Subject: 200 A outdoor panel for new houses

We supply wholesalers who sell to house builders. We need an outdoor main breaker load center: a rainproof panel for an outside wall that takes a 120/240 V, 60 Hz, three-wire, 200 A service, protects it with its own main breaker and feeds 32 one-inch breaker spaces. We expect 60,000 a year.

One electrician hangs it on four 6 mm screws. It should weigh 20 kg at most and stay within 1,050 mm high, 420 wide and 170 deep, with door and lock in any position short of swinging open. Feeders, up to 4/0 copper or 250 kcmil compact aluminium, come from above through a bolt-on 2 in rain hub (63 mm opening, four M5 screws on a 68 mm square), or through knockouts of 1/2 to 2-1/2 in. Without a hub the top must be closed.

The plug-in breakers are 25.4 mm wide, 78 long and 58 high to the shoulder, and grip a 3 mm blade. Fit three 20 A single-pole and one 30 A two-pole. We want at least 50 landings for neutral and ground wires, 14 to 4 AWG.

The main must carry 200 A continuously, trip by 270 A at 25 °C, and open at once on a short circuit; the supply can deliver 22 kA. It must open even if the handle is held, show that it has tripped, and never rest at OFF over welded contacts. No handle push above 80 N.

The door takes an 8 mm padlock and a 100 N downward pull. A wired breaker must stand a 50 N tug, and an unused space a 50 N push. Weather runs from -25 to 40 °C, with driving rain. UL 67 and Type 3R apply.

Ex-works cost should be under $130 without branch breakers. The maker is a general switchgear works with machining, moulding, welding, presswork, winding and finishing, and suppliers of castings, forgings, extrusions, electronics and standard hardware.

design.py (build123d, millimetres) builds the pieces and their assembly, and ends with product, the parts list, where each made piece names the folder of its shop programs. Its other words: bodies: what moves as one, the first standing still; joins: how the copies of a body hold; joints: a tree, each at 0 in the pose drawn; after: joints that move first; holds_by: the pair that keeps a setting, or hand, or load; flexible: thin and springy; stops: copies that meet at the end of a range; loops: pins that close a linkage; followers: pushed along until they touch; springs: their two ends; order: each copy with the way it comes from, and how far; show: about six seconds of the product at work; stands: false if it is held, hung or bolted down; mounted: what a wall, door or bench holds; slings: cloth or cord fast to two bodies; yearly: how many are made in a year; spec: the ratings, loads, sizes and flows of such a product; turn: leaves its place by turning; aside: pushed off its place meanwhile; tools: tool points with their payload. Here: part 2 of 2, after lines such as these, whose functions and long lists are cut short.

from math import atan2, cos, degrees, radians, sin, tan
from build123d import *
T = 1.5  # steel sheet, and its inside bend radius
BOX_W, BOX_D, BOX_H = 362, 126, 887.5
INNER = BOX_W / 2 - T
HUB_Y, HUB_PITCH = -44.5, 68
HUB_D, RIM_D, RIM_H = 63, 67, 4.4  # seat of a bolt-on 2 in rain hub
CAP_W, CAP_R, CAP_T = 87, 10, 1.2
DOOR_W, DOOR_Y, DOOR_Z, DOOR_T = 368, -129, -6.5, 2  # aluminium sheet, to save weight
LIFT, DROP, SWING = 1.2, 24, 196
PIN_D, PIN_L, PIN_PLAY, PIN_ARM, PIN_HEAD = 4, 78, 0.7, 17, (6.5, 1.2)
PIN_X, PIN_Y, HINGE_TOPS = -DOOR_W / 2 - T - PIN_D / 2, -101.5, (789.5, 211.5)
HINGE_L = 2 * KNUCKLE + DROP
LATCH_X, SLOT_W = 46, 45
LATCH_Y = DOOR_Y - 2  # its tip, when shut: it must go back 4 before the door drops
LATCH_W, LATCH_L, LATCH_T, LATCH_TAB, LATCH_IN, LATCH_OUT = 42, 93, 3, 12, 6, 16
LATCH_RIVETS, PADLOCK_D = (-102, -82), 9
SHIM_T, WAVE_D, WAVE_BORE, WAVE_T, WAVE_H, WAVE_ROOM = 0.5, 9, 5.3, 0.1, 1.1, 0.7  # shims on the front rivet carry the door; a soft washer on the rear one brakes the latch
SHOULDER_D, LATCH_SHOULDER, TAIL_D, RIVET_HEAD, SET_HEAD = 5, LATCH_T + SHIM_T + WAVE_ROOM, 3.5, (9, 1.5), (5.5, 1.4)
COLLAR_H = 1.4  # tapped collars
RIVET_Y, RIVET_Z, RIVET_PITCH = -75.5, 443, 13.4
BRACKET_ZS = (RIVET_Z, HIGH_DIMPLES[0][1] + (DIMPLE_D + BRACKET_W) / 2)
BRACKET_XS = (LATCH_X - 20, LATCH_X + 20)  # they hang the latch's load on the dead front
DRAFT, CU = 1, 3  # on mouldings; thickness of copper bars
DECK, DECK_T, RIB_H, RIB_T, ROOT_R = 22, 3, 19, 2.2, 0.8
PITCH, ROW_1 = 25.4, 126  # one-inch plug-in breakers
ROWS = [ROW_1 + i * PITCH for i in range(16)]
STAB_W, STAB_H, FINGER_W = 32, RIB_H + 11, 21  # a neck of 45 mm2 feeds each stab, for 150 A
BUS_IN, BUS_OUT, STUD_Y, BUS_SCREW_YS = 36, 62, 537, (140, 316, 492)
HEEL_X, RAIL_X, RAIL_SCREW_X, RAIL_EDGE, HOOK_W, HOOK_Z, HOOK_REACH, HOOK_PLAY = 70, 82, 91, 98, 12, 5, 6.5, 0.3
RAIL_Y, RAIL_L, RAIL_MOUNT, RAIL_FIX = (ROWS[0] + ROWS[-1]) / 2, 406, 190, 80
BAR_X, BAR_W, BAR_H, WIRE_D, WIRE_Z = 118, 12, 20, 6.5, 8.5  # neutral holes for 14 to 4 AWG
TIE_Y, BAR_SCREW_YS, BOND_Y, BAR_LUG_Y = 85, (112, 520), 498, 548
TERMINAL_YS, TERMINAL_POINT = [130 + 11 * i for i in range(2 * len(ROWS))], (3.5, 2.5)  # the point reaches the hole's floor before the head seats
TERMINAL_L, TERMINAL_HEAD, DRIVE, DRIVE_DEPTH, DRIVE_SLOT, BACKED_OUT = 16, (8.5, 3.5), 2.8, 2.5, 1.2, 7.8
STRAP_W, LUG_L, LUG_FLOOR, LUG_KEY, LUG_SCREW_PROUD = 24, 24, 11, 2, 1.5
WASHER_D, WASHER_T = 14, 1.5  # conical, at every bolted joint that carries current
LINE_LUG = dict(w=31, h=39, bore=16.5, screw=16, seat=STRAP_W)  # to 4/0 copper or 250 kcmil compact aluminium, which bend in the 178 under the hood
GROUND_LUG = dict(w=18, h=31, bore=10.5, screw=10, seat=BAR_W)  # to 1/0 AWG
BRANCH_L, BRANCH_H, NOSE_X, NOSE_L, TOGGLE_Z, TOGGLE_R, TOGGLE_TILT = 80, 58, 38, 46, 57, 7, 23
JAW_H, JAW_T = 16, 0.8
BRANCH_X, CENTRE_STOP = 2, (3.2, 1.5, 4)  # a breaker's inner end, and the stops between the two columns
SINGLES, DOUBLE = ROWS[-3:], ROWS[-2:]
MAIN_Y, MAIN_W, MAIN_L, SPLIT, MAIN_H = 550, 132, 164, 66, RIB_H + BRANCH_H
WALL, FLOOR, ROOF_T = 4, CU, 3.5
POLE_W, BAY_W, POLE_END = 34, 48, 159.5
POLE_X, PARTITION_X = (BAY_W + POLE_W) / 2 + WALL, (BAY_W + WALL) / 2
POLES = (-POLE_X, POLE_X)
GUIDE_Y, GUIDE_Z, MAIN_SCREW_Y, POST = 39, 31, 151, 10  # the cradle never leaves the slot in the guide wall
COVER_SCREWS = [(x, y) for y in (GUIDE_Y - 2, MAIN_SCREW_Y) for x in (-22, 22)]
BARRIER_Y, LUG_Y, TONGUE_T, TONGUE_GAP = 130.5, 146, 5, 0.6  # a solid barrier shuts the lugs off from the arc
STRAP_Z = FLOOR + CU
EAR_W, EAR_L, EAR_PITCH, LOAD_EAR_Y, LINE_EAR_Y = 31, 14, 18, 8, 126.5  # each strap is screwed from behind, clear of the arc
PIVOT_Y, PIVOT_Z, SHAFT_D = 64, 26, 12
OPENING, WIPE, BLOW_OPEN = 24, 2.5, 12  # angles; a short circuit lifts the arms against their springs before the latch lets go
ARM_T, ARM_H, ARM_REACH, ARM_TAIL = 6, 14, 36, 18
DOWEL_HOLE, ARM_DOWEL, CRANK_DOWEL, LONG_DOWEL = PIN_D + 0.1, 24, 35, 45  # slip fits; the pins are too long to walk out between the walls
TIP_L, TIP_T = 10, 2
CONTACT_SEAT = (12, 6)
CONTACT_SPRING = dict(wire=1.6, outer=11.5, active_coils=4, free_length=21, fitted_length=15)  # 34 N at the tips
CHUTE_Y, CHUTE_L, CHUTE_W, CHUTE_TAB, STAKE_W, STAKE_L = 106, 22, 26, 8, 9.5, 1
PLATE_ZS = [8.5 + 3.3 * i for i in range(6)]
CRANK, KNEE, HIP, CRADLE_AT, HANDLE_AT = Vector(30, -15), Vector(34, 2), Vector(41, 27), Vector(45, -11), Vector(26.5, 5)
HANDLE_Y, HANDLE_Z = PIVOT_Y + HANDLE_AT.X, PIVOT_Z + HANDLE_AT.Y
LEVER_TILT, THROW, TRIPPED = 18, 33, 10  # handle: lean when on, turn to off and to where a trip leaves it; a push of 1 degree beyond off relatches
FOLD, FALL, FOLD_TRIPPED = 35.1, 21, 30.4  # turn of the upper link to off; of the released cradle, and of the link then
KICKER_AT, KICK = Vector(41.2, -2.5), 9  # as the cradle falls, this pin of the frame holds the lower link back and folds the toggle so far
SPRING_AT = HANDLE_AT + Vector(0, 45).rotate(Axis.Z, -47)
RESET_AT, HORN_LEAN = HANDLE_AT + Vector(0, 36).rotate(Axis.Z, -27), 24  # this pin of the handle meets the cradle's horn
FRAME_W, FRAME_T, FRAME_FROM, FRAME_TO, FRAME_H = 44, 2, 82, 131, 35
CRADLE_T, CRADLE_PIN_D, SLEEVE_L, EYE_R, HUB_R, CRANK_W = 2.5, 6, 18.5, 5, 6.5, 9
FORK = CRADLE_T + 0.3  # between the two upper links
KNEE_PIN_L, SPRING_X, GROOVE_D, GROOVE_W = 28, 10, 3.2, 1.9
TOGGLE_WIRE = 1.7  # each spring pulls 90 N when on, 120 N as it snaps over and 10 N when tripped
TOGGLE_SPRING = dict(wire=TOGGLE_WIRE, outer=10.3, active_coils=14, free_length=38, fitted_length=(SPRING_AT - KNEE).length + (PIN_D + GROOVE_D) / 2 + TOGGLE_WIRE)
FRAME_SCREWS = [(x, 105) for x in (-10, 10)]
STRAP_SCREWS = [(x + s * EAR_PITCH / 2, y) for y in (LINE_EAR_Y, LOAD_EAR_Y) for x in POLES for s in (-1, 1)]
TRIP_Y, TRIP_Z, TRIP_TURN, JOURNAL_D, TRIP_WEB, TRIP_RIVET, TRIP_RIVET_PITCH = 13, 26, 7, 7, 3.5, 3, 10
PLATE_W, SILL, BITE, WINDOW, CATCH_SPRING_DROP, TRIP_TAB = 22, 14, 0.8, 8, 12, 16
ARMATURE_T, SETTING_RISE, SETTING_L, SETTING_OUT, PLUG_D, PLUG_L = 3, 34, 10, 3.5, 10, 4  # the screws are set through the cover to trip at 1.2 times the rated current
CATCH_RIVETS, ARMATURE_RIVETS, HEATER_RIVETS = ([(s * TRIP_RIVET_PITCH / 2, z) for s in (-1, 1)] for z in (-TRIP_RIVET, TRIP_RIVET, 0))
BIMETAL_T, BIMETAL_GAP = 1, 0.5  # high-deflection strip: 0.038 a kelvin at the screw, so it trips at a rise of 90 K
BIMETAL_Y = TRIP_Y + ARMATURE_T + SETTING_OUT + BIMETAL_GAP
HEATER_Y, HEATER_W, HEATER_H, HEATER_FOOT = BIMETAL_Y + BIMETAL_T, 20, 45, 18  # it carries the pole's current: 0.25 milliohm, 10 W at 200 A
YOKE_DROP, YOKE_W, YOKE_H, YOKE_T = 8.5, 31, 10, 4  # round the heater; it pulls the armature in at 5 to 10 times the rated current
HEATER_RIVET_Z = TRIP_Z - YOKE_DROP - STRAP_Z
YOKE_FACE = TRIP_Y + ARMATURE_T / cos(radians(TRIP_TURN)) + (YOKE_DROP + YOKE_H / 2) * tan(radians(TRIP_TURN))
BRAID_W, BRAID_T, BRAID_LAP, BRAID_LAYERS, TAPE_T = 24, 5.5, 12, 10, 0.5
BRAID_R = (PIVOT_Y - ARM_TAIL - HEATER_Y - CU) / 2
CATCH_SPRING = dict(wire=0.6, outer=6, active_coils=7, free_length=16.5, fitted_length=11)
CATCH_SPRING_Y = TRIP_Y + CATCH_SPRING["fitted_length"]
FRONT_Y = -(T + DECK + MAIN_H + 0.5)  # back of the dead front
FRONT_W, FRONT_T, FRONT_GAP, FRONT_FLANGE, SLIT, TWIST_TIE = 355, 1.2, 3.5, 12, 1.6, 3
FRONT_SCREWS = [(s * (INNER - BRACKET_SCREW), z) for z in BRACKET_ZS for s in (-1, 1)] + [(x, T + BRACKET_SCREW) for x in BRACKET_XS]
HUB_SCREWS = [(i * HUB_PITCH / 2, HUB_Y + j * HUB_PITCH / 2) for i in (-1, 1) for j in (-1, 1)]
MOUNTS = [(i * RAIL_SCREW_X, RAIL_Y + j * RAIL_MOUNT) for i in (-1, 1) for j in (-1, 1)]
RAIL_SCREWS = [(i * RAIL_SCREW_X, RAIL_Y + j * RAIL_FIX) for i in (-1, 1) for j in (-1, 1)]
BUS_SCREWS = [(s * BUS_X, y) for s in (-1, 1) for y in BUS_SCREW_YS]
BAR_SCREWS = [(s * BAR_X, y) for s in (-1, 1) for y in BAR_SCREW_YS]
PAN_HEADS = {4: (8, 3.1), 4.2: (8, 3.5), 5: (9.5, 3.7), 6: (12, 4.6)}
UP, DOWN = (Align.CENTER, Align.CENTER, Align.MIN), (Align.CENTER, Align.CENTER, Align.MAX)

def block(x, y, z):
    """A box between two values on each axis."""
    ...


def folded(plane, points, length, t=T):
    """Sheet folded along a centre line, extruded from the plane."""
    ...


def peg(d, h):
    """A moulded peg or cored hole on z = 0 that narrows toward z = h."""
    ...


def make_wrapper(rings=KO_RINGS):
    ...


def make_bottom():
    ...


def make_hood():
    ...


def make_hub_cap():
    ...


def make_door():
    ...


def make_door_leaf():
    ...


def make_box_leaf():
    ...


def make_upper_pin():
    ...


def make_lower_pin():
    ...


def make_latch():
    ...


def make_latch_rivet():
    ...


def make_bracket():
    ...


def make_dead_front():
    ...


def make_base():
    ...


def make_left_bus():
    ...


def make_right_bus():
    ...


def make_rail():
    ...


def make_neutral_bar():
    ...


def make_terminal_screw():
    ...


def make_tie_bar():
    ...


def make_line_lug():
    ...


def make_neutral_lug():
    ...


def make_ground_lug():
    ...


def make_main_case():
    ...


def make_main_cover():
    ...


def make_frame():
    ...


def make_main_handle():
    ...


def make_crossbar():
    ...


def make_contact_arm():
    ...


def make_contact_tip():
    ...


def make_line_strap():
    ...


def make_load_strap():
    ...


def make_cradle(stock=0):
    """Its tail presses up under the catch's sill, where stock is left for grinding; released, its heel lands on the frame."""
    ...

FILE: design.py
def link(length, t, holes):
    with BuildPart() as part:
        with BuildSketch():
            SlotCenterPoint((length / 2, 0), (length, 0), 2 * EYE_R)
            for x, d in zip((0, length), holes):
                with Locations((x, 0)):
                    Circle(d / 2, mode=Mode.SUBTRACT)
        extrude(amount=t / 2, both=True)
    return part.part


def make_upper_link():
    return link((HIP - KNEE).length, T, (PIN_D + 0.15, TAIL_D + 0.1))


def make_lower_link():
    return link((CRANK - KNEE).length, CRADLE_T, (PIN_D - 0.05, PIN_D + 0.15))


def make_link_rivet():
    with BuildPart() as rivet:
        Cylinder(SHOULDER_D / 2, FORK)
        Cylinder(TAIL_D / 2, FORK + 2 * T)
        with Locations((0, 0, FORK / 2 + T)):
            Cylinder(SET_HEAD[0] / 2, SET_HEAD[1], align=UP)
        mirror(about=Plane.XY)
    return rivet.part


def make_knee_pin():
    """Knurled in the lower link; the springs hook into its grooves."""
    with BuildPart() as pin:
        Cylinder(PIN_D / 2, KNEE_PIN_L)
        chamfer(pin.edges().filter_by(GeomType.CIRCLE), 0.4)
        with Locations(*[(0, 0, s * SPRING_X - GROOVE_W / 2) for s in (-1, 1)]):
            add(ring(2 * PIN_D, GROOVE_D, GROOVE_W), mode=Mode.SUBTRACT)
    return pin.part


def make_trip_bar():
    with BuildPart() as bar:
        with BuildSketch():
            Rectangle(BAY_W - 2, JOURNAL_D + 2)
            Rectangle(PLATE_W, TRIP_TAB, align=(Align.CENTER, Align.MAX))
            with Locations(*[(x, 2) for x in POLES]):
                Rectangle(POLE_W - 3, 12)
            fillet(vertices(), 1)
        extrude(amount=TRIP_WEB, taper=DRAFT)
        with GridLocations(2 * PARTITION_X, 0, 2, 1):
            Cylinder(JOURNAL_D / 2, 14, rotation=(0, 90, 0))
        with Locations((0, -CATCH_SPRING_DROP)):
            add(peg(4.5, -3))
        with Locations((0, 0, TRIP_WEB)), Locations(*CATCH_RIVETS, *[(x + u, v) for x in POLES for u, v in ARMATURE_RIVETS]):
            add(peg(TRIP_RIVET + 0.2, -TRIP_WEB), mode=Mode.SUBTRACT)
    return bar.part


def make_catch():
    with BuildPart() as catch:
        with BuildSketch():
            with Locations((0, -WINDOW)):
                RectangleRounded(PLATE_W, WINDOW + SILL + 10, 1.5, align=(Align.CENTER, Align.MIN))
            with Locations((0, SILL)):
                RectangleRounded(WINDOW, WINDOW, 1, align=(Align.CENTER, Align.MAX), mode=Mode.SUBTRACT)
            with Locations(*CATCH_RIVETS):
                Circle(TRIP_RIVET / 2 + 0.05, mode=Mode.SUBTRACT)
        extrude(amount=-T)
    return catch.part


def armature_blank():
    with BuildPart() as armature:
        with BuildSketch():
            with Locations((0, -YOKE_DROP - 1)):
                Rectangle(YOKE_W, YOKE_H + 1)
            Rectangle(PLATE_W, 18)
            Rectangle(10, SETTING_RISE + 5, align=(Align.CENTER, Align.MIN))
            fillet(vertices(), 1.5)
            with Locations(*ARMATURE_RIVETS):
                Circle(TRIP_RIVET / 2 + 0.05, mode=Mode.SUBTRACT)
        extrude(amount=-ARMATURE_T)
    return armature.part


def make_armature():
    with BuildPart() as armature:
        add(armature_blank())
        with Locations((0, SETTING_RISE)):
            Hole(1.5)
    return armature.part


def yoke_section():
    """About the back of the heater."""
    with BuildSketch() as section:
        with Locations((0, YOKE_T)):
            Rectangle(YOKE_W, HEATER_Y + CU + YOKE_T - YOKE_FACE, align=(Align.CENTER, Align.MAX))
        Rectangle(HEATER_W + 1, YOKE_W, align=(Align.CENTER, Align.MAX), mode=Mode.SUBTRACT)
        fillet(vertices(), 0.4)
    return section.sketch


def make_yoke():
    with BuildPart() as yoke:
        extrude(yoke_section(), YOKE_H / 2, both=True)
        with Locations(Plane.XZ), Locations(*HEATER_RIVETS):
            Hole(TRIP_RIVET / 2 + 0.05)
    return yoke.part


def heater_blank():
    return folded(Plane.YZ.offset(-HEATER_W / 2), [(CU / 2, HEATER_H), (CU / 2, CU / 2), (HEATER_FOOT, CU / 2)], HEATER_W, CU)


def make_trip_heater():
    with BuildPart() as heater:
        add(heater_blank())
        with Locations(Plane.XZ), Locations((0, HEATER_RIVET_Z)), Locations(*HEATER_RIVETS):
            Hole(TRIP_RIVET / 2 + 0.05)
    return heater.part


def make_bimetal():
    """It lies along the heater and is riveted to its hottest part."""
    with BuildPart() as strip:
        with BuildSketch():
            with Locations((0, -YOKE_H / 2)):
                RectangleRounded(HEATER_W, YOKE_DROP + SETTING_RISE + YOKE_H, 1, align=(Align.CENTER, Align.MIN))
            with Locations(*HEATER_RIVETS):
                Circle(TRIP_RIVET / 2 + 0.05, mode=Mode.SUBTRACT)
        extrude(amount=-BIMETAL_T)
    return strip.part


def make_arc_plate(end=STAKE_W):
    """The ends of its tabs are staked wider outside the cheeks."""
    with BuildPart() as plate:
        with BuildSketch():
            Rectangle(CHUTE_W, CHUTE_L)
            with Locations((0, -CHUTE_L / 2)):
                Polygon((6.5, 0), (4, 16), (-4, 16), (-6.5, 0), align=None, mode=Mode.SUBTRACT)  # the notch draws the arc in
            fillet(vertices(), 1.5)
            with GridLocations(CHUTE_W, 0, 2, 1):
                Rectangle(2 * T, CHUTE_TAB)
            reach = STAKE_L * STAKE_W / end
            with GridLocations(CHUTE_W + 2 * T + reach, 0, 2, 1):
                Rectangle(reach, end)
        extrude(amount=T)
    return plate.part


def make_chute_cheek():
    with BuildPart() as cheek:
        with BuildSketch():
            with Locations((0, FLOOR - T)):
                Rectangle(CHUTE_L, MAIN_H - ROOF_T - FLOOR + T - 0.2, align=(Align.CENTER, Align.MIN))
            with Locations(*[(0, z + T / 2) for z in PLATE_ZS]):
                Rectangle(CHUTE_TAB + 0.1, T + 0.1, mode=Mode.SUBTRACT)
        extrude(amount=T / 2, both=True)
    return cheek.part


def coil(wire, outer, fitted_length, **_):
    return ring(outer, outer - 2 * wire, fitted_length)


def make_contact_spring():
    return coil(**CONTACT_SPRING)


def make_toggle_spring():
    outer, length = TOGGLE_SPRING["outer"], TOGGLE_SPRING["fitted_length"]
    r = (outer - TOGGLE_WIRE) / 2
    with BuildPart() as spring:
        with Locations((0, 0, 2 * r - TOGGLE_WIRE)):
            add(coil(TOGGLE_WIRE, outer, length - 4 * r + 2 * TOGGLE_WIRE))
        with Locations((0, 0, r), (0, 0, length - r)):  # hooks, drawn to the middle of the wire
            Torus(r, TOGGLE_WIRE / 2, rotation=(90, 0, 0))
        Box(2 * outer, 2 * outer, length, align=UP, mode=Mode.INTERSECT)
    return spring.part


def make_catch_spring():
    return coil(**CATCH_SPRING)


# Bought parts
def make_braid():
    """Layers of woven copper tape in an arch from heater to arm, welded solid at both ends."""
    drop = STRAP_Z + HEATER_H - PIVOT_Z - BRAID_LAP / 2
    with BuildPart() as braid:
        with BuildSketch(Plane.YZ):
            for i in range(BRAID_LAYERS):
                r = BRAID_R - TAPE_T / 2 - i * (BRAID_T - TAPE_T) / (BRAID_LAYERS - 1)
                with BuildLine():
                    Line((r, -drop), (r, 0))
                    CenterArc((0, 0), r, 0, 180)
                trace(line_width=TAPE_T)
            with Locations((BRAID_T / 2 - BRAID_R, 0), (BRAID_R - BRAID_T / 2, -drop)):
                Rectangle(BRAID_T, BRAID_LAP, align=(Align.CENTER, Align.MAX))
        extrude(amount=BRAID_W / 2, both=True)
    return braid.part


def make_wave_washer():
    wave, turns = (WAVE_H - WAVE_T) / 2, [radians(a) for a in range(0, 360, 10)]
    rims = [Edge.make_spline([(d / 2 * cos(a), d / 2 * sin(a), wave + wave * cos(3 * a)) for a in turns], periodic=True) for d in (WAVE_BORE, WAVE_D)]
    with BuildPart() as washer:
        extrude(Face.make_surface_from_curves(*rims), amount=WAVE_T, dir=(0, 0, 1))
    return washer.part


def make_branch_breaker(poles):
    """A one-inch plug-in breaker: x from the middle of the stab, z from its seat."""
    y = poles * PITCH / 2 - 0.15
    with BuildPart() as case:
        with BuildSketch(Plane.XZ):
            Polygon((BRANCH_X, 0), (BRANCH_L, 0), (BRANCH_L, 40), (BRANCH_L - 14, 40), (BRANCH_L - 16, BRANCH_H), (BRANCH_X, BRANCH_H), align=None)
        extrude(amount=y, both=True)
        add(block((NOSE_X - NOSE_L / 2, NOSE_X + NOSE_L / 2), (-y, y), (BRANCH_H, BRANCH_H + 4)))
        with BuildSketch(Plane.XZ):
            with Locations((NOSE_X, TOGGLE_Z)):
                Circle(TOGGLE_R)
        extrude(amount=y - 7, both=True, mode=Mode.SUBTRACT)
        with GridLocations(0, PITCH, 1, poles):
            add(block((0, STAB_W / 2 + 4), (-CU, CU), (0, JAW_H)), mode=Mode.SUBTRACT)
            add(block((RAIL_X - HOOK_REACH - 1, BRANCH_L), (-HOOK_W / 2 - 0.5, HOOK_W / 2 + 0.5), (HOOK_Z, HOOK_Z + 7)), mode=Mode.SUBTRACT)
            with Locations((BRANCH_L - 7, 0, 26)):  # load terminal
                Cylinder(3.5, 14, rotation=(0, 90, 0), mode=Mode.SUBTRACT)
                Cylinder(3, 14, align=UP, mode=Mode.SUBTRACT)
    return case.part


def make_branch_jaw():
    y, top = (CU + JAW_T) / 2 - 0.15, JAW_H - JAW_T / 2  # it is narrower than the stab, and presses on it
    leg = [(y + 0.8, 0.5), (y, 3), (y, 8), (y + 0.8, top)]
    return folded(Plane.YZ.offset(BRANCH_X), [*leg, *[(-u, v) for u, v in reversed(leg)]], 11, JAW_T)


def make_branch_toggle(poles):
    with BuildPart() as toggle:
        with BuildSketch(Plane.XZ):
            Circle(TOGGLE_R - 0.1)
            RectangleRounded(5, 18, 1.5, rotation=TOGGLE_TILT, align=(Align.CENTER, Align.MIN))
        extrude(amount=poles * PITCH / 2 - 7.4, both=True)
    return toggle.part


def ring(outer, bore, h):
    with BuildPart() as part:
        Cylinder(outer / 2, h, align=UP)
        Hole(bore / 2)
    return part.part


def make_rod(d, length):
    with BuildPart() as rod:
        Cylinder(d / 2, length, align=UP)
        chamfer(rod.edges().sort_by(Axis.Z)[-1], d / 10)
    return rod.part


def make_pan_screw(d, length):
    head, h = PAN_HEADS[d]
    with BuildPart() as screw:
        Cylinder(head / 2, h, align=UP)
        fillet(screw.edges().sort_by(Axis.Z)[-1], h / 2)
        Cylinder(d / 2, length, align=DOWN)
        with Locations((0, 0, h)), PolarLocations(0, 2, angular_range=180):
            Box(head / 2, d / 5, h / 2, align=DOWN, mode=Mode.SUBTRACT)
    return screw.part


def hexagon(flats, h):
    with BuildPart() as part:
        with BuildSketch():
            RegularPolygon(flats / 2, 6, major_radius=False)
        extrude(amount=h)
        Cone(0.48 * flats + 1.5 * h, 0.48 * flats, h, align=UP, mode=Mode.INTERSECT)
    return part.part


def make_cap_screw():
    with BuildPart() as screw:
        add(hexagon(8, 3.5))
        Cylinder(2.5, 10, align=DOWN)
    return screw.part


def make_nut(d, flats, h):
    with BuildPart() as nut:
        add(hexagon(flats, h))
        Hole(d / 2)
    return nut.part


def make_set_screw(d, length):
    with BuildPart() as screw:
        Cylinder(d / 2, length, align=DOWN)
        with BuildSketch():
            RegularPolygon(d / 4, 6, major_radius=False)
        extrude(amount=-0.4 * length, mode=Mode.SUBTRACT)
    return screw.part


def make_rivet(d, grip):
    with BuildPart() as rivet:
        with BuildSketch(Plane.XZ):
            with BuildLine():
                Polyline((0, 0.6 * d), (0, -grip / 2), (d / 2, -grip / 2), (d / 2, 0), (0.875 * d, 0))
                TangentArc((0, 0.6 * d), (0.875 * d, 0), tangent=(1, 0))
            make_face()
        revolve()
        mirror(about=Plane.XY.offset(-grip / 2))
    return rivet.part


# Frames and places
def from_knee(to, x=0):
    """The frame of a link: at the knee, with its x toward a point of the mechanism."""
    return MECHANISM * Pos(KNEE.X, KNEE.Y, x) * Rot(0, 0, degrees(atan2(to.Y - KNEE.Y, to.X - KNEE.X)))


BOX = Pos(0, 0, LATCH_TAB)
PANEL = BOX * Location(Plane.XZ.offset(T + DECK))  # on the base's deck
MAIN = PANEL * Pos(0, MAIN_Y)
PIVOT = MAIN * Pos(0, PIVOT_Y, PIVOT_Z)
TRIP = MAIN * Pos(0, TRIP_Y, TRIP_Z) * Location(Plane.XZ)
BIMETALS = [TRIP * Pos(x, -YOKE_DROP, TRIP_Y - BIMETAL_Y) for x in POLES]
SIDE, FLIP = Location(Plane.YZ), Rot(180, 0, 0)
MECHANISM = PIVOT * SIDE
BRACKETS = [BOX * Pos(s * INNER, FRONT_Y, z) * Rot(0, 90 + 90 * s, 0) for z in BRACKET_ZS for s in (-1, 1)]
BRACKETS += [BOX * Pos(x, FRONT_Y, T) * Rot(0, -90, 0) for x in BRACKET_XS]
BRANCHES = [PANEL * Pos(0, y, RIB_H) * Rot(0, 0, 180) for y in SINGLES] + [PANEL * Pos(0, sum(DOUBLE) / 2, RIB_H)]
BAR_TOPS = [PANEL * Pos(s * BAR_X, 0, BAR_H) for s in (-1, 1)]
LUGS = [MAIN * Pos(x, LUG_Y, STRAP_Z) for x in POLES] + [top * Pos(0, BAR_LUG_Y) for top in BAR_TOPS]  # line, line, ground, neutral
STUD_SEATS = [PANEL * Pos(x, STUD_Y, STRAP_Z) for x in POLES]
LUG_SEATS = [place * Pos(0, 0, -bar) * FLIP for place, bar in zip(LUGS, (CU, CU, BAR_H, BAR_H))]
TIE_SEATS = [top * Pos(0, TIE_Y, CU) for top in BAR_TOPS]
BOND_SEAT = BAR_TOPS[0] * Pos(0, BOND_Y)  # on the ground bar, which stays earthed when the tie bar is taken off; without this screw both bars are insulated
ON_WASHER = Pos(0, 0, WASHER_T)

if __name__ == "__main__":
    bracket, tip, case_screw = make_bracket(), make_contact_tip(), make_pan_screw(4, 6)
    bar, terminal_screw, arc_plate, short_screw = make_neutral_bar(), make_terminal_screw(), make_arc_plate(), make_pan_screw(4.2, 13)
    assembly = Compound(children=[
        BOX * make_wrapper(),  # Wrapper-1
        BOX * make_bottom(),  # Bottom-1
        BOX * Pos(0, 0, BOX_H) * make_hood(),  # Hood-1
        BOX * Pos(0, HUB_Y, BOX_H + T) * make_hub_cap(),  # Hub cap-1
        *[BOX * Pos(*at, BOX_H + T + COLLAR_H) * ring(8, 5.3, RIM_H - COLLAR_H) for at in HUB_SCREWS],  # Cap spacer
        *[BOX * Pos(*at, BOX_H + T + RIM_H + CAP_T) * make_cap_screw() for at in HUB_SCREWS],  # Cap screw
        BOX * Pos(0, DOOR_Y) * make_door(),  # Door-1
        *[BOX * Pos(PIN_X, PIN_Y, z) * FLIP * make_door_leaf() for z in HINGE_TOPS],  # Door leaf
        *[BOX * Pos(PIN_X, PIN_Y, z - HINGE_L) * make_box_leaf() for z in HINGE_TOPS],  # Box leaf
        BOX * Pos(PIN_X, PIN_Y, HINGE_TOPS[0]) * make_upper_pin(),  # Upper pin-1
        BOX * Pos(PIN_X, PIN_Y, HINGE_TOPS[1]) * make_lower_pin(),  # Lower pin-1
        BOX * Pos(LATCH_X, LATCH_Y) * make_latch(),  # Latch-1
        *[BOX * Pos(LATCH_X, y) * make_latch_rivet() for y in LATCH_RIVETS],  # Latch rivet
        *[BOX * Pos(LATCH_X, LATCH_RIVETS[i], -LATCH_T - n * SHIM_T) * ring(10, 5.1, SHIM_T) for i, n in ((0, 1), (1, 1), (0, 2))],  # Shim
        BOX * Pos(LATCH_X, LATCH_RIVETS[1], (WAVE_ROOM - WAVE_H) / 2 - LATCH_SHOULDER) * make_wave_washer(),  # Wave washer-1
        *[place * bracket for place in BRACKETS],  # Bracket
        *[place * Pos(T, RIVET_Y - FRONT_Y, s * RIVET_PITCH / 2) * SIDE * make_rivet(4, 2 * T) for place in BRACKETS[:2] for s in (-1, 1)],  # Side rivet
        BOX * Pos(0, FRONT_Y) * make_dead_front(),  # Dead front-1
        *[BOX * Pos(x, FRONT_Y - FRONT_T, z) * Rot(90, 0, 0) * make_pan_screw(5, 10) for x, z in FRONT_SCREWS],  # Front screw
        PANEL * make_base(),  # Base-1
        PANEL * make_left_bus(),  # Left bus-1
        PANEL * make_right_bus(),  # Right bus-1
        *[PANEL * Pos(*at, CU) * short_screw for at in BUS_SCREWS],  # Bus screw
        *[PANEL * Pos(x, STUD_Y) * make_rod(6, 16) for x in POLES],  # Stud
        *[seat * ring(WASHER_D, 6.4, WASHER_T) for seat in (*STUD_SEATS, *LUG_SEATS, *TIE_SEATS, BOND_SEAT)],  # Conical washer
        *[seat * ON_WASHER * make_nut(6, 10, 5.2) for seat in STUD_SEATS],  # Nut
        *[PANEL * Pos(0, RAIL_Y) * Rot(0, 0, a) * make_rail() for a in (180, 0)],  # Rail
        *[PANEL * Pos(*at, T) * short_screw for at in RAIL_SCREWS],  # Rail screw
        *[PANEL * Pos(*at, T) * make_pan_screw(5, 25) for at in MOUNTS],  # Mounting screw
        *[top * Pos(0, 0, -BAR_H) * bar for top in BAR_TOPS],  # Neutral bar
        *[PANEL * Pos(*at, BAR_H) * make_pan_screw(4.2, 32) for at in BAR_SCREWS],  # Bar screw
        *[top * Pos(0, y, BACKED_OUT) * terminal_screw for top in BAR_TOPS for y in TERMINAL_YS],  # Terminal screw
        PANEL * Pos(0, TIE_Y, BAR_H) * Rot(0, 0, 90) * make_tie_bar(),  # Tie bar-1
        *[seat * ON_WASHER * make_pan_screw(6, 16) for seat in TIE_SEATS],  # Tie screw
        BOND_SEAT * ON_WASHER * make_pan_screw(6, 45),  # Bonding screw-1
        *[place * make_line_lug() for place in LUGS[:2]],  # Line lug
        LUGS[3] * make_neutral_lug(),  # Neutral lug-1
        LUGS[2] * make_ground_lug(),  # Ground lug-1
        *[place * Pos(0, 0, LINE_LUG["h"] + LUG_SCREW_PROUD) * make_set_screw(16, 16) for place in LUGS[:2] + LUGS[3:]],  # Lug screw
        LUGS[2] * Pos(0, 0, LUG_FLOOR + GROUND_LUG["bore"] + 16) * make_set_screw(10, 16),  # Ground screw-1
        *[seat * ON_WASHER * make_pan_screw(6, 12) for seat in LUG_SEATS[:2]],  # Line lug bolt
        *[seat * ON_WASHER * make_pan_screw(6, 30) for seat in LUG_SEATS[2:]],  # Bar lug bolt
        MAIN * make_main_case(),  # Main case-1
        MAIN * Pos(0, 0, SPLIT) * make_main_cover(),  # Main cover-1
        *[MAIN * Pos(*at, MAIN_H - ROOF_T) * make_pan_screw(4.2, 19) for at in COVER_SCREWS],  # Cover screw
        *[place * FLIP * make_rod(PLUG_D, PLUG_L) for place in [TRIP * Pos(x, SETTING_RISE, TRIP_Y) for x in POLES] + [MAIN * Pos(x, LUG_Y, MAIN_H) for x in POLES]],  # Sealing plug
        MAIN * Pos(0, MAIN_SCREW_Y, FLOOR) * short_screw,  # Main screw-1
        *[MAIN * Pos(x, 0, FLOOR) * make_line_strap() for x in POLES],  # Line strap
        *[MAIN * Pos(x, 0, FLOOR) * make_load_strap() for x in POLES],  # Load strap
        *[MAIN * Pos(*at) * FLIP * case_screw for at in STRAP_SCREWS],  # Strap screw
        *[MAIN * Pos(x, PIVOT_Y + ARM_REACH, z) * tip for z in (STRAP_Z, STRAP_Z + TIP_T) for x in POLES],  # Contact tip
        *[PIVOT * Pos(x, 0) * SIDE * make_contact_arm() for x in POLES],  # Contact arm
        *[PIVOT * Pos(x, *CONTACT_SEAT) * make_contact_spring() for x in POLES],  # Contact spring
        *[MAIN * Pos(x, PIVOT_Y - ARM_TAIL - BRAID_R, STRAP_Z + HEATER_H) * make_braid() for x in POLES],  # Braid
        PIVOT * make_crossbar(),  # Crossbar-1
        *[MECHANISM * Pos(0, 0, s * (POLE_X + 3) - ARM_DOWEL / 2) * make_rod(PIN_D, ARM_DOWEL) for s in (-1, 1)],  # Arm pin
        MECHANISM * Pos(CRANK) * Pos(0, 0, -CRANK_DOWEL / 2) * make_rod(PIN_D, CRANK_DOWEL),  # Crank pin-1
        MAIN * Pos(0, 0, FLOOR) * make_frame(),  # Frame-1
        *[MAIN * Pos(*at) * FLIP * case_screw for at in FRAME_SCREWS],  # Frame screw
        MECHANISM * make_cradle(),  # Cradle-1
        MECHANISM * Pos(CRADLE_AT) * Pos(0, 0, -LONG_DOWEL / 2) * make_rod(CRADLE_PIN_D, LONG_DOWEL),  # Cradle pin-1
        MECHANISM * Pos(KICKER_AT) * Pos(0, 0, -LONG_DOWEL / 2) * make_rod(PIN_D, LONG_DOWEL),  # Kicker pin-1
        *[MECHANISM * Pos(CRADLE_AT) * side * Pos(0, 0, FORK / 2) * ring(10, 6.2, SLEEVE_L) for side in (FLIP, Pos())],  # Cradle spacer
        *[from_knee(HIP, s * (FORK + T) / 2) * make_upper_link() for s in (-1, 1)],  # Upper link
        MECHANISM * Pos(HIP) * make_link_rivet(),  # Link rivet-1
        from_knee(CRANK) * make_lower_link(),  # Lower link-1
        MECHANISM * Pos(KNEE) * make_knee_pin(),  # Knee pin-1
        *[from_knee(SPRING_AT, s * SPRING_X) * Pos(-(GROOVE_D + TOGGLE_WIRE) / 2, 0) * SIDE * make_toggle_spring() for s in (-1, 1)],  # Toggle spring
        MAIN * Pos(0, HANDLE_Y, HANDLE_Z) * Rot(-LEVER_TILT, 0, 0) * make_main_handle(),  # Main handle-1
        *[MECHANISM * Pos(at) * Pos(0, 0, -LONG_DOWEL / 2) * make_rod(PIN_D, LONG_DOWEL) for at in (SPRING_AT, RESET_AT)],  # Handle pin
        TRIP * make_trip_bar(),  # Trip bar-1
        TRIP * make_catch(),  # Catch-1
        TRIP * Pos(0, -CATCH_SPRING_DROP) * FLIP * make_catch_spring(),  # Catch spring-1
        *[TRIP * Pos(x, 0) * make_armature() for x in POLES],  # Armature
        *[TRIP * Pos(*at, TRIP_WEB) * make_rivet(TRIP_RIVET, TRIP_WEB + T) for at in CATCH_RIVETS],  # Catch rivet
        *[TRIP * Pos(x + u, v, TRIP_WEB) * make_rivet(TRIP_RIVET, TRIP_WEB + ARMATURE_T) for x in POLES for u, v in ARMATURE_RIVETS],  # Armature rivet
        *[TRIP * Pos(x, SETTING_RISE, SETTING_L - ARMATURE_T - SETTING_OUT) * make_set_screw(3, SETTING_L) for x in POLES],  # Setting screw
        *[TRIP * Pos(x, SETTING_RISE) * make_nut(3, 5.5, 2.4) for x in POLES],  # Lock nut
        *[MAIN * Pos(x, HEATER_Y, STRAP_Z) * make_trip_heater() for x in POLES],  # Trip heater
        *[MAIN * Pos(x, HEATER_Y + CU, TRIP_Z - YOKE_DROP) * make_yoke() for x in POLES],  # Yoke
        *[place * make_bimetal() for place in BIMETALS],  # Bimetal
        *[place * Pos(*at) * make_rivet(TRIP_RIVET, BIMETAL_T + CU + YOKE_T) for place in BIMETALS for at in HEATER_RIVETS],  # Bimetal rivet
        *[MAIN * Pos(x, CHUTE_Y, z) * arc_plate for x in POLES for z in PLATE_ZS],  # Arc plate
        *[MAIN * Pos(x + s * (CHUTE_W + T) / 2, CHUTE_Y) * SIDE * make_chute_cheek() for x in POLES for s in (-1, 1)],  # Chute cheek
        *[place * make_branch_breaker(1) for place in BRANCHES[:3]],  # Single breaker
        *[place * Pos(NOSE_X, 0, TOGGLE_Z) * make_branch_toggle(1) for place in BRANCHES[:3]],  # Single toggle
        *[place * make_branch_jaw() for place in BRANCHES[:3]],  # Single jaw
        BRANCHES[3] * make_branch_breaker(2),  # Double breaker-1
        BRANCHES[3] * Pos(NOSE_X, 0, TOGGLE_Z) * make_branch_toggle(2),  # Double toggle-1
        *[BRANCHES[3] * Pos(0, s * PITCH / 2) * make_branch_jaw() for s in (-1, 1)],  # Double jaw
    ])


def copies(name, count, first=1):
    return [f"{name}-{i}" for i in range(first, first + count)]


def point(frame, x=0, y=0, z=0):
    return list((frame * Pos(x, y, z)).position)


def put(names, way=None, travel=60):
    step = {"put": [names] if isinstance(names, str) else names}
    return {**step, "from": way, "travel": travel} if way else step


def made(material, finish, *names, **more):
    return {name: {"folder": name.lower().replace(" ", "_"), "material": material, "finish": finish, **more} for name in names}


def tapped(d, pitch, places, start, end):
    return [{"male": False, "d": d, "pitch": pitch, "from": [*at, start], "to": [*at, end]} for at in places]


def hinge(name, on, at, axis=(1, 0, 0), **more):
    return {"name": name, "type": "hinge", "on": on, "moves": name, "at": at, "axis": axis, **more}


LEFT, RIGHT, FRONT, BACK, BELOW, ABOVE = [-1, 0, 0], [1, 0, 0], [0, -1, 0], [0, 1, 0], [0, 0, -1], [0, 0, 1]
SINGLE_UNIT = {"bought": "plug-in circuit breaker 1-pole 20 A 120 V 10 kA", "material": "BMC", "finish": "black plastic"}
DOUBLE_UNIT = {"bought": "plug-in circuit breaker 2-pole 30 A 240 V 10 kA", "material": "BMC", "finish": "black plastic"}
BRANCH_CASES, BRANCH_TOGGLES = copies("Single breaker", 3) + ["Double breaker-1"], copies("Single toggle", 3) + ["Double toggle-1"]
JAW = {"material": "phosphor bronze", "finish": "tin", "grams": 3, "flexible": True}
BRANCH_JAWS = [[name] for name in copies("Single jaw", 3)] + [copies("Double jaw", 2)]
BRANCH_AXES = [BELOW, BELOW, BELOW, ABOVE]
UNLATCHED = {"Latch-1": [0, LATCH_IN, 0]}
CHUTES = {i: copies("Arc plate", len(PLATE_ZS), 1 + (i - 1) * len(PLATE_ZS)) for i in (1, 2)}

product = {
    "name": "Outdoor main breaker load center",
    "yearly": 60000,
    "pieces": {
        **made("galvanised steel DX51D", "#8a969c paint", "Wrapper", "Bottom", "Hood", "Box leaf", "Bracket", "Dead front"),
        **made("aluminium 5754", "#8a969c paint", "Door", "Door leaf"),
        **made("galvanised steel DX51D", "#a3abb0 paint", "Hub cap"),
        **made("galvanised steel DX51D", "zinc steel", "Latch", "Rail"),
        **made("cold-heading steel C10C", "zinc steel", "Upper pin", "Lower pin"),
        **made("bolt steel 23MnB4", "zinc steel", "Knee pin"),
        **made("cold-heading steel C10C", "zinc steel", "Latch rivet", "Link rivet", set=True),
        **made("cold-heading steel C10C", "zinc steel", "Terminal screw", threads=[{"male": True, "d": 6, "pitch": 1, "from": [0, 0, -1.5], "to": [0, 0, TERMINAL_POINT[1] - TERMINAL_L]}]),
        **made("aluminium 6101-T6", "tin", "Neutral bar", threads=tapped(6, 1, [(0, y) for y in TERMINAL_YS], BAR_H, WIRE_Z)),
        **made("PBT-GF30 V0", "black plastic", "Base"),
        **made("BMC", "black plastic", "Main case", "Main cover", "Main handle", "Crossbar", "Trip bar"),
        **made("copper ETP", "tin", "Left bus", "Right bus", "Tie bar"),
        **made("copper ETP", "silver", "Line strap", threads=tapped(4, 0.7, [(s * EAR_PITCH / 2, LINE_EAR_Y) for s in (-1, 1)], 0, CU)),
        **made("copper ETP", "silver", "Load strap", threads=tapped(4, 0.7, [(s * EAR_PITCH / 2, LOAD_EAR_Y) for s in (-1, 1)], 0, CU)),
        **made("manganin copper alloy", "copper", "Trip heater"),
        **made("copper ETP", "copper", "Contact arm"),
        **made("aluminium 6101-T6", "tin", "Line lug", "Neutral lug", "Ground lug"),
        **made("steel DC01", "zinc steel", "Upper link", "Lower link"),
        **made("steel DC01", "zinc steel", "Frame", threads=tapped(4, 0.7, FRAME_SCREWS, 0, FRAME_T)),
        **made("steel DC01", "zinc steel", "Armature", threads=tapped(3, 0.5, [(0, SETTING_RISE)], 0, -ARMATURE_T)),
        **made("steel DC01", "zinc steel", "Arc plate", set=True),
        **made("steel DC01", "nickel", "Cradle"),
        **made("sintered steel", "blackened steel", "Yoke"),  # soft magnetic iron without carbon
        **made("stainless spring steel 301", "stainless steel", "Catch"),
        **made("spring steel", "zinc steel", "Contact spring", "Toggle spring", "Catch spring"),
        **made("tungsten-copper contact", "silver", "Contact tip"),
        **made("bimetal strip steel", "steel", "Bimetal"),  # two bonded alloys drawn as one, the one that grows more toward the braid
        **made("vulcanised fibre", "#8c3b2a plastic", "Chute cheek"),
        "Braid": {"bought": "flexible connector of woven copper tape, 10 layers 24 x 0.5, 63 mm2 of copper", "material": "copper", "finish": "copper", "grams": 42, "flexible": True},
        "Single breaker": {**SINGLE_UNIT, "grams": 125},
        "Single toggle": {**SINGLE_UNIT, "grams": 4},
        "Single jaw": {**SINGLE_UNIT, **JAW},
        "Double jaw": {**DOUBLE_UNIT, **JAW},
        "Double breaker": {**DOUBLE_UNIT, "grams": 285},
        "Double toggle": {**DOUBLE_UNIT, "grams": 12},
        "Conical washer": {"bought": "conical spring washer DIN 6796 M6, pressed flat", "material": "spring steel", "finish": "zinc steel", "grams": 1.4},
        "Cap spacer": {"bought": "steel spacer sleeve 5.3 x 8 x 3", "material": "steel", "finish": "zinc steel", "grams": 0.7},
        "Cradle spacer": {"bought": "steel spacer sleeve 6.2 x 10 x 18.5", "material": "steel", "finish": "zinc steel", "grams": 7},
        "Cradle pin": {"bought": "hardened dowel pin DIN 6325 6 m6 x 45", "material": "hardened steel", "finish": "zinc steel", "grams": 10},
        "Kicker pin": {"bought": "hardened dowel pin DIN 6325 4 m6 x 45", "material": "hardened steel", "finish": "zinc steel", "grams": 4.4},
        "Shim": {"bought": "shim ring DIN 988 5 x 10 x 0.5, stainless", "material": "stainless steel", "finish": "stainless steel", "grams": 0.2},
        "Wave washer": {"bought": "wave spring washer 5.3 x 9 x 0.1, for 5 mm shaft, 13 N", "material": "stainless spring steel 301", "finish": "stainless steel",
                        "grams": 0.04, "flexible": True},

        "Sealing plug": {"bought": "push-in sealing plug for a 10 mm hole, 4 long", "material": "silicone", "finish": "black rubber", "grams": 0.4},
        "Bonding screw": {"bought": "ISO7045 M6x45", "finish": "green paint"},
        **{name: {"bought": "TAPPING 4.2x13"} for name in ("Bus screw", "Rail screw", "Main screw")},
        **{name: {"bought": size, "finish": "zinc steel"} for name, size in {
            "Cap screw": "ISO4017 M5x10", "Front screw": "ISO7045 M5x10", "Mounting screw": "ISO7045 M5x25", "Tie screw": "ISO7045 M6x16",
            "Line lug bolt": "ISO7045 M6x12", "Bar lug bolt": "ISO7045 M6x30", "Lug screw": "ISO4026 M16x16", "Ground screw": "ISO4026 M10x16",
            "Bar screw": "TAPPING 4.2x32", "Cover screw": "TAPPING 4.2x19", "Strap screw": "ISO7045 M4x6", "Frame screw": "ISO7045 M4x6",
            "Setting screw": "ISO4026 M3x10", "Lock nut": "ISO4032 M3", "Stud": "STUD M6x16", "Nut": "ISO4032 M6",
            "Side rivet": "RIVET 4x3", "Catch rivet": "RIVET 3x5", "Armature rivet": "RIVET 3x6.5", "Bimetal rivet": "RIVET 3x8",
            "Arm pin": "ISO2338 4x24", "Crank pin": "ISO2338 4x35", "Handle pin": "ISO2338 4x45"}.items()},
    },
    "bodies": {
        "box": ["Wrapper-1"],
        "door": ["Door-1", "Door leaf-1", "Door leaf-2", "Upper pin-1", "Lower pin-1"],
        "latch": ["Latch-1"],
        "main handle": ["Main handle-1", *copies("Handle pin", 2)],
        "cradle": ["Cradle-1"],
        "upper link": [*copies("Upper link", 2), "Link rivet-1"],
        "lower link": ["Lower link-1", "Knee pin-1"],
        "crossbar": ["Crossbar-1", "Crank pin-1", *copies("Arm pin", 2), *copies("Contact spring", 2)],
        **{f"arm {i}": [f"Contact arm-{i}", f"Contact tip-{i + 2}"] for i in (1, 2)},
        "trip bar": ["Trip bar-1", "Catch-1", *copies("Armature", 2), *copies("Catch rivet", 2), *copies("Armature rivet", 4),
                     *copies("Setting screw", 2), *copies("Lock nut", 2)],
        **{f"branch {i}": [toggle] for i, toggle in enumerate(BRANCH_TOGGLES, 1)},
    },
    "joins": [
        *[[name, "Wrapper-1", "weld"] for name in ("Bottom-1", "Hood-1", "Box leaf-1", "Box leaf-2", "Bracket-3", "Bracket-4")],  # spot welds
        ["Bracket-5", "Bottom-1", "weld"], ["Bracket-6", "Bottom-1", "weld"], ["Door leaf-1", "Door-1", "weld"], ["Door leaf-2", "Door-1", "weld"],
        ["Upper pin-1", "Door leaf-1", "crimp"], ["Lower pin-1", "Door leaf-2", "crimp"],
        ["Latch rivet-1", "Bottom-1", "stake"], ["Latch rivet-2", "Bottom-1", "stake"],
        ["Link rivet-1", "Upper link-1", "stake"], ["Link rivet-1", "Upper link-2", "stake"], ["Knee pin-1", "Lower link-1", "press"],
        ["Stud-1", "Left bus-1", "press"], ["Stud-2", "Right bus-1", "press"],  # self-clinching; their flush heads are not drawn
        *[[name, "Main cover-1", "press"] for name in copies("Sealing plug", 4)],
        *[join for i in (1, 2) for join in (
            [f"Contact tip-{i}", f"Line strap-{i}", "solder"], [f"Contact tip-{i + 2}", f"Contact arm-{i}", "solder"],
            [f"Trip heater-{i}", f"Load strap-{i}", "solder"], [f"Braid-{i}", f"Trip heater-{i}", "solder"], [f"Braid-{i}", f"Contact arm-{i}", "solder"])],
        *[[plate, cheek, "stake"] for i, plates in CHUTES.items() for plate in plates for cheek in copies("Chute cheek", 2, 2 * i - 1)],
        *[[jaw, bus_bar, "clamp"] for jaw, bus_bar in zip(sum(BRANCH_JAWS, []), ("Left bus-1", "Right bus-1") * 3)],
    ],
    "joints": [
        {"name": "latch", "type": "slide", "on": "box", "moves": "latch", "at": point(BOX, LATCH_X, DOOR_Y), "axis": BACK,
         "range": [-LATCH_OUT, LATCH_IN], "holds_by": ["Shim-2", "Latch-1"]},
        {"name": "door", "type": "turn-slide", "on": "box", "moves": "door", "at": point(BOX, PIN_X, PIN_Y, HINGE_TOPS[0]), "axis": BELOW,
         "range": {"slide": [-LIFT, DROP], "turn": [0, SWING]}, "after": {"latch": LATCH_IN, "door.slide": DROP},
         "holds_by": ["Latch-1", "Door-1"]},  # the latch holds it up and the lip holds it shut; once dropped it swings freely
        hinge("main handle", "box", point(MECHANISM, *HANDLE_AT), range=[0, THROW]),  # to where it rests at off; the push beyond, which lowers the cradle, is left out
        hinge("cradle", "box", point(MECHANISM, *CRADLE_AT), LEFT, range=[0, FALL], after={"trip bar": TRIP_TURN, "upper link": KICK, "main handle": 0}),
        hinge("upper link", "cradle", point(MECHANISM, *HIP), LEFT, range=[0, FOLD], after={"main handle": THROW, "cradle": 0}),
        hinge("lower link", "upper link", point(MECHANISM, *KNEE)),
        hinge("crossbar", "box", point(PIVOT)),
        *[hinge(f"arm {i}", "crossbar", point(PIVOT, x), range=[-WIPE, BLOW_OPEN]) for i, x in enumerate(POLES, 1)],
        hinge("trip bar", "box", point(TRIP), range=[0, TRIP_TURN], holds_by="load"),  # a bimetal or a magnet turns it against its spring
        *[hinge(f"branch {i}", "box", point(place, NOSE_X, 0, TOGGLE_Z), axis, range=[0, 2 * TOGGLE_TILT], holds_by=[case, toggle])
          for i, (place, axis, case, toggle) in enumerate(zip(BRANCHES, BRANCH_AXES, BRANCH_CASES, BRANCH_TOGGLES), 1)],
    ],
    "loops": [{"between": ["lower link", "crossbar"], "at": point(MECHANISM, *CRANK), "axis": RIGHT}],
    "followers": [{"joint": f"arm {i}", "between": [f"Contact tip-{i + 2}", f"Contact tip-{i}"], "toward": -1} for i in (1, 2)],
    "stops": [
        {"joint": "latch", "at": LATCH_IN, "between": ["Latch-1", "Latch rivet-1"]},
        {"joint": "latch", "at": -LATCH_OUT, "between": ["Latch-1", "Latch rivet-2"]},
        {"joint": "door.slide", "at": -LIFT, "between": ["Door-1", "Hood-1"]},
        {"joint": "door.slide", "at": DROP, "between": ["Door leaf-1", "Box leaf-1"]},
        {"joint": "door.turn", "at": SWING, "between": ["Upper pin-1", "Wrapper-1"]},  # once hung, the door's free edge meets the wall first, at 192
        {"joint": "main handle", "at": 0, "between": ["Main handle-1", "Main cover-1"]},
        {"joint": "main handle", "at": THROW, "between": ["Handle pin-2", "Cradle-1"]},
        {"joint": "cradle", "at": 0, "between": ["Cradle-1", "Catch-1"]},
        {"joint": "cradle", "at": FALL, "between": ["Cradle-1", "Frame-1"]},
        {"joint": "upper link", "at": 0, "between": ["Lower link-1", "Cradle-1"]},
        {"joint": "upper link", "at": FOLD, "between": ["Crossbar-1", "Main case-1"]},
        {"joint": "trip bar", "at": 0, "between": ["Trip bar-1", "Main case-1"]},
        {"joint": "trip bar", "at": TRIP_TURN, "between": ["Armature-1", "Yoke-1"]},
    ],
    "springs": [
        *[{"copy": f"Contact spring-{i}", "from": [f"arm {i}", point(PIVOT, x, *CONTACT_SEAT)],
           "to": ["crossbar", point(PIVOT * Pos(x, *CONTACT_SEAT), z=CONTACT_SPRING["fitted_length"])]} for i, x in enumerate(POLES, 1)],
        *[{"copy": f"Toggle spring-{i}", "from": ["lower link", point(MECHANISM * Pos(KNEE), z=x)],
           "to": ["main handle", point(MECHANISM * Pos(SPRING_AT), z=x)]} for i, x in enumerate((-SPRING_X, SPRING_X), 1)],
        {"copy": "Catch spring-1", "from": ["trip bar", point(TRIP, 0, -CATCH_SPRING_DROP)], "to": ["box", point(MAIN, 0, CATCH_SPRING_Y, TRIP_Z - CATCH_SPRING_DROP)]},
    ],
    "slings": [[f"Braid-{i}", "box", f"arm {i}"] for i in (1, 2)],  # limp woven tape, fast to heater and arm
    "order": [
        put("Wrapper-1"), put("Bottom-1", BELOW), put("Bracket-3", RIGHT), put("Bracket-4", LEFT), put(copies("Bracket", 2, 5), ABOVE),
        put("Hood-1", ABOVE), put(copies("Box leaf", 2), LEFT),
        put(copies("Bracket", 2), FRONT, 80), put(copies("Side rivet", 2), LEFT), put(copies("Side rivet", 2, 3), RIGHT),
        put("Latch-1", BELOW), put(copies("Shim", 2), BELOW), put(["Shim-3", "Wave washer-1"], BELOW), put(copies("Latch rivet", 2), BELOW),
        *[group for i in (1, 2) for group in (
            {"group": f"line {i}", "steps": [put(f"Line strap-{i}"), put(f"Contact tip-{i}", FRONT), put(f"Line lug-{i}", FRONT),
                                             put(f"Conical washer-{i + 2}", BACK), put(f"Line lug bolt-{i}", BACK), put(f"Lug screw-{i}", FRONT)]},
            {"group": f"pole {i}", "steps": [  # the bimetal is riveted on after all brazing
                put(f"Load strap-{i}"), put(f"Trip heater-{i}", FRONT), put(f"Braid-{i}", FRONT), put(f"Contact arm-{i}", ABOVE), put(f"Contact tip-{i + 2}", BACK),
                {"put": [f"Yoke-{i}"], "path": [[0, 0, YOKE_H], [60, 0, 0]]}, put(f"Bimetal-{i}", BELOW), put(copies("Bimetal rivet", 2, 2 * i - 1), BELOW)]},
            {"group": f"chute {i}", "steps": [put(f"Chute cheek-{2 * i - 1}"), put(CHUTES[i], RIGHT), put(f"Chute cheek-{2 * i}", RIGHT)]})],
        {"group": "toggle", "steps": [put("Lower link-1"), put("Knee pin-1", LEFT), put("Upper link-1", LEFT), put("Link rivet-1", RIGHT),
                                      put("Cradle-1", RIGHT), put("Upper link-2", RIGHT)]},
        {"group": "trip", "steps": [
            put("Trip bar-1"), put(["Catch-1", *copies("Armature", 2)], ABOVE), put(copies("Catch rivet", 2) + copies("Armature rivet", 4), BELOW),
            put(copies("Setting screw", 2), BELOW), put(copies("Lock nut", 2), BELOW), put("Catch spring-1", ABOVE)]},
        {"group": "mechanism", "steps": [  # built in a nest that lowers it into the case; tripped, so that its springs are nearly slack, and latched once the cover is on
            put("Crossbar-1"), put("@toggle", FRONT), put("Crank pin-1", RIGHT), put("Frame-1", BACK), put(copies("Cradle spacer", 2), ABOVE), put(["Cradle pin-1", "Kicker pin-1"], RIGHT),
            put(copies("Toggle spring", 2), FRONT), put("Main handle-1", FRONT), put(copies("Handle pin", 2), RIGHT),
            put(copies("Contact spring", 2), BACK), put("@pole 1", BACK), put("@pole 2", BACK), put("Arm pin-1", LEFT), put("Arm pin-2", RIGHT), put("@trip", BELOW)]},
        {"group": "main", "steps": [
            put("Main case-1"), put("@line 1", FRONT, 80), put("@line 2", FRONT, 80), put(copies("Strap screw", 4), BACK),
            put("@chute 1", FRONT, 80), put("@chute 2", FRONT, 80),
            put("@mechanism", FRONT, 80), put(copies("Strap screw", 4, 5) + copies("Frame screw", 2), BACK),
            put("Main cover-1", FRONT, 110), put(copies("Cover screw", 4), FRONT), put(copies("Sealing plug", 2), BELOW)]},
        *[{"group": f"bus {i}", "steps": [put(name), put(f"Stud-{i}", BACK)]} for i, name in ((1, "Left bus-1"), (2, "Right bus-1"))],
        *[{"group": f"neutral {i}", "steps": [put(f"Neutral bar-{i}"), put(name, FRONT), put(f"Conical washer-{i + 4}", BACK),
                                              put(f"Bar lug bolt-{i}", BACK), put(screw, FRONT),
                                              put(copies("Terminal screw", len(TERMINAL_YS), 1 + (i - 1) * len(TERMINAL_YS)), FRONT)]}
          for i, name, screw in ((1, "Ground lug-1", "Ground screw-1"), (2, "Neutral lug-1", "Lug screw-3"))],
        {"group": "interior", "steps": [
            put("Base-1"), put("@bus 1", FRONT), put("@bus 2", FRONT), put(copies("Bus screw", 6), FRONT), put(copies("Rail", 2), FRONT), put(copies("Rail screw", 4), FRONT),
            put("@neutral 1", FRONT), put("@neutral 2", FRONT), put(copies("Bar screw", 4), FRONT),
            put("Tie bar-1", FRONT), put(copies("Conical washer", 2, 7), FRONT), put(copies("Tie screw", 2), FRONT),
            put("@main", FRONT), put("Main screw-1", FRONT, 100), put(copies("Conical washer", 2), FRONT), put(copies("Nut", 2), FRONT)]},
        put("@interior", FRONT, 150), put("Conical washer-9", FRONT, 150),
        put([*copies("Mounting screw", 4), "Bonding screw-1"], FRONT, 150),
        *[{"put": [case, toggle, *jaws], "turn": {"at": point(place, RAIL_X - HOOK_REACH, 0, HOOK_Z), "axis": axis, "angle": 30}, "path": [[-5.3 * axis[2], -2.8, 0], [0, -120, 0]]}
          for case, toggle, jaws, place, axis in zip(BRANCH_CASES, BRANCH_TOGGLES, BRANCH_JAWS, BRANCHES, BRANCH_AXES)],
        put(copies("Sealing plug", 2, 3), FRONT),  # over the line lugs; the electrician pushes them in once the feeders are clamped
        {"put": ["Dead front-1"], "turn": {"at": point(BOX, 0, FRONT_Y, BOX_H), "axis": LEFT, "angle": 4}, "path": [[0, -8, 0], [0, -3, -30], [0, -60, 0]]},
        put(copies("Front screw", 6), FRONT),
        {"group": "door", "steps": [put("Door-1"), put(copies("Door leaf", 2), LEFT)]},
        {"put": ["@door"], "path": [[0, 0, -DROP], [0, -60, 0]], "aside": UNLATCHED},
        {"put": ["Upper pin-1", "Lower pin-1"], "path": [[0, 0, PIN_L - DROP + 1], [-30, 0, 0]],
         "aside": UNLATCHED | {name: [0, 0, -DROP] for name in ("Door-1", *copies("Door leaf", 2))}},
        put(copies("Cap spacer", 4), ABOVE), put("Hub cap-1", ABOVE), put(copies("Cap screw", 4), ABOVE),
    ],
    "show": [
        {"move": {"latch": LATCH_IN}, "seconds": 0.4}, {"move": {"door.slide": DROP}, "seconds": 0.6}, {"move": {"door.turn": 150}, "seconds": 1.6},
        {"move": {"trip bar": TRIP_TURN}, "seconds": 0.3}, {"move": {"cradle": FALL, "upper link": FOLD_TRIPPED}, "seconds": 0.1},  # the main trips
        {"move": {"main handle": TRIPPED}, "seconds": 0.2}, {"move": {"branch 4": 2 * TOGGLE_TILT}, "seconds": 0.6},
        {"move": {"main handle": THROW - 3, "cradle": 0, "upper link": FOLD}, "seconds": 0.8}, {"move": {"main handle": THROW, "trip bar": 0}, "seconds": 0.2},  # it is reset
        {"move": {"main handle": 0}, "seconds": 0.7}, {"move": {"upper link": 0, "cradle": 0}, "seconds": 0.1}, {"move": {"branch 4": 0}, "seconds": 0.5},  # and snaps shut
    ],
    "stands": False,
    "mounted": ["Wrapper-1"],
    "spec": {
        "volts": 240, "amps": 200, "hz": 60, "watts_lost": 50, "cooling": "AN",
        "ka": 22,  # of the main; the 10 kA branches reach it only in series with the main
        "ip": "IP23",
        "grams": 19600,
        "hot": {name: 120 for name in copies("Trip heater", 2)},  # hotter than this, it trips
        "work": [{"drive": "main handle", "by": "hand", "out": "main handle", "travel": THROW},
                 {"drive": "upper link", "by": "spring", "out": "crossbar", "travel": OPENING}, {"drive": "cradle", "by": "spring", "out": "cradle", "travel": FALL}],
        "loads": [{"on": "Latch-1", "newtons": 150, "way": BELOW, "at": point(BOX, LATCH_X, DOOR_Y + 1)},  # the door's weight and a pull
                  {"on": "Dead front-1", "newtons": 50, "way": BACK, "at": point(BOX, 0, FRONT_Y - FRONT_T, ROWS[5])}],
        "swap": {"pull": FRONT, "grip": "Single breaker-1", "live": False, "tools": True},
        "mates": [["Stud-1", "stud M6"], ["Stud-2", "stud M6"], ["Load strap-1", "lug M6"], ["Load strap-2", "lug M6"]],
    },
}
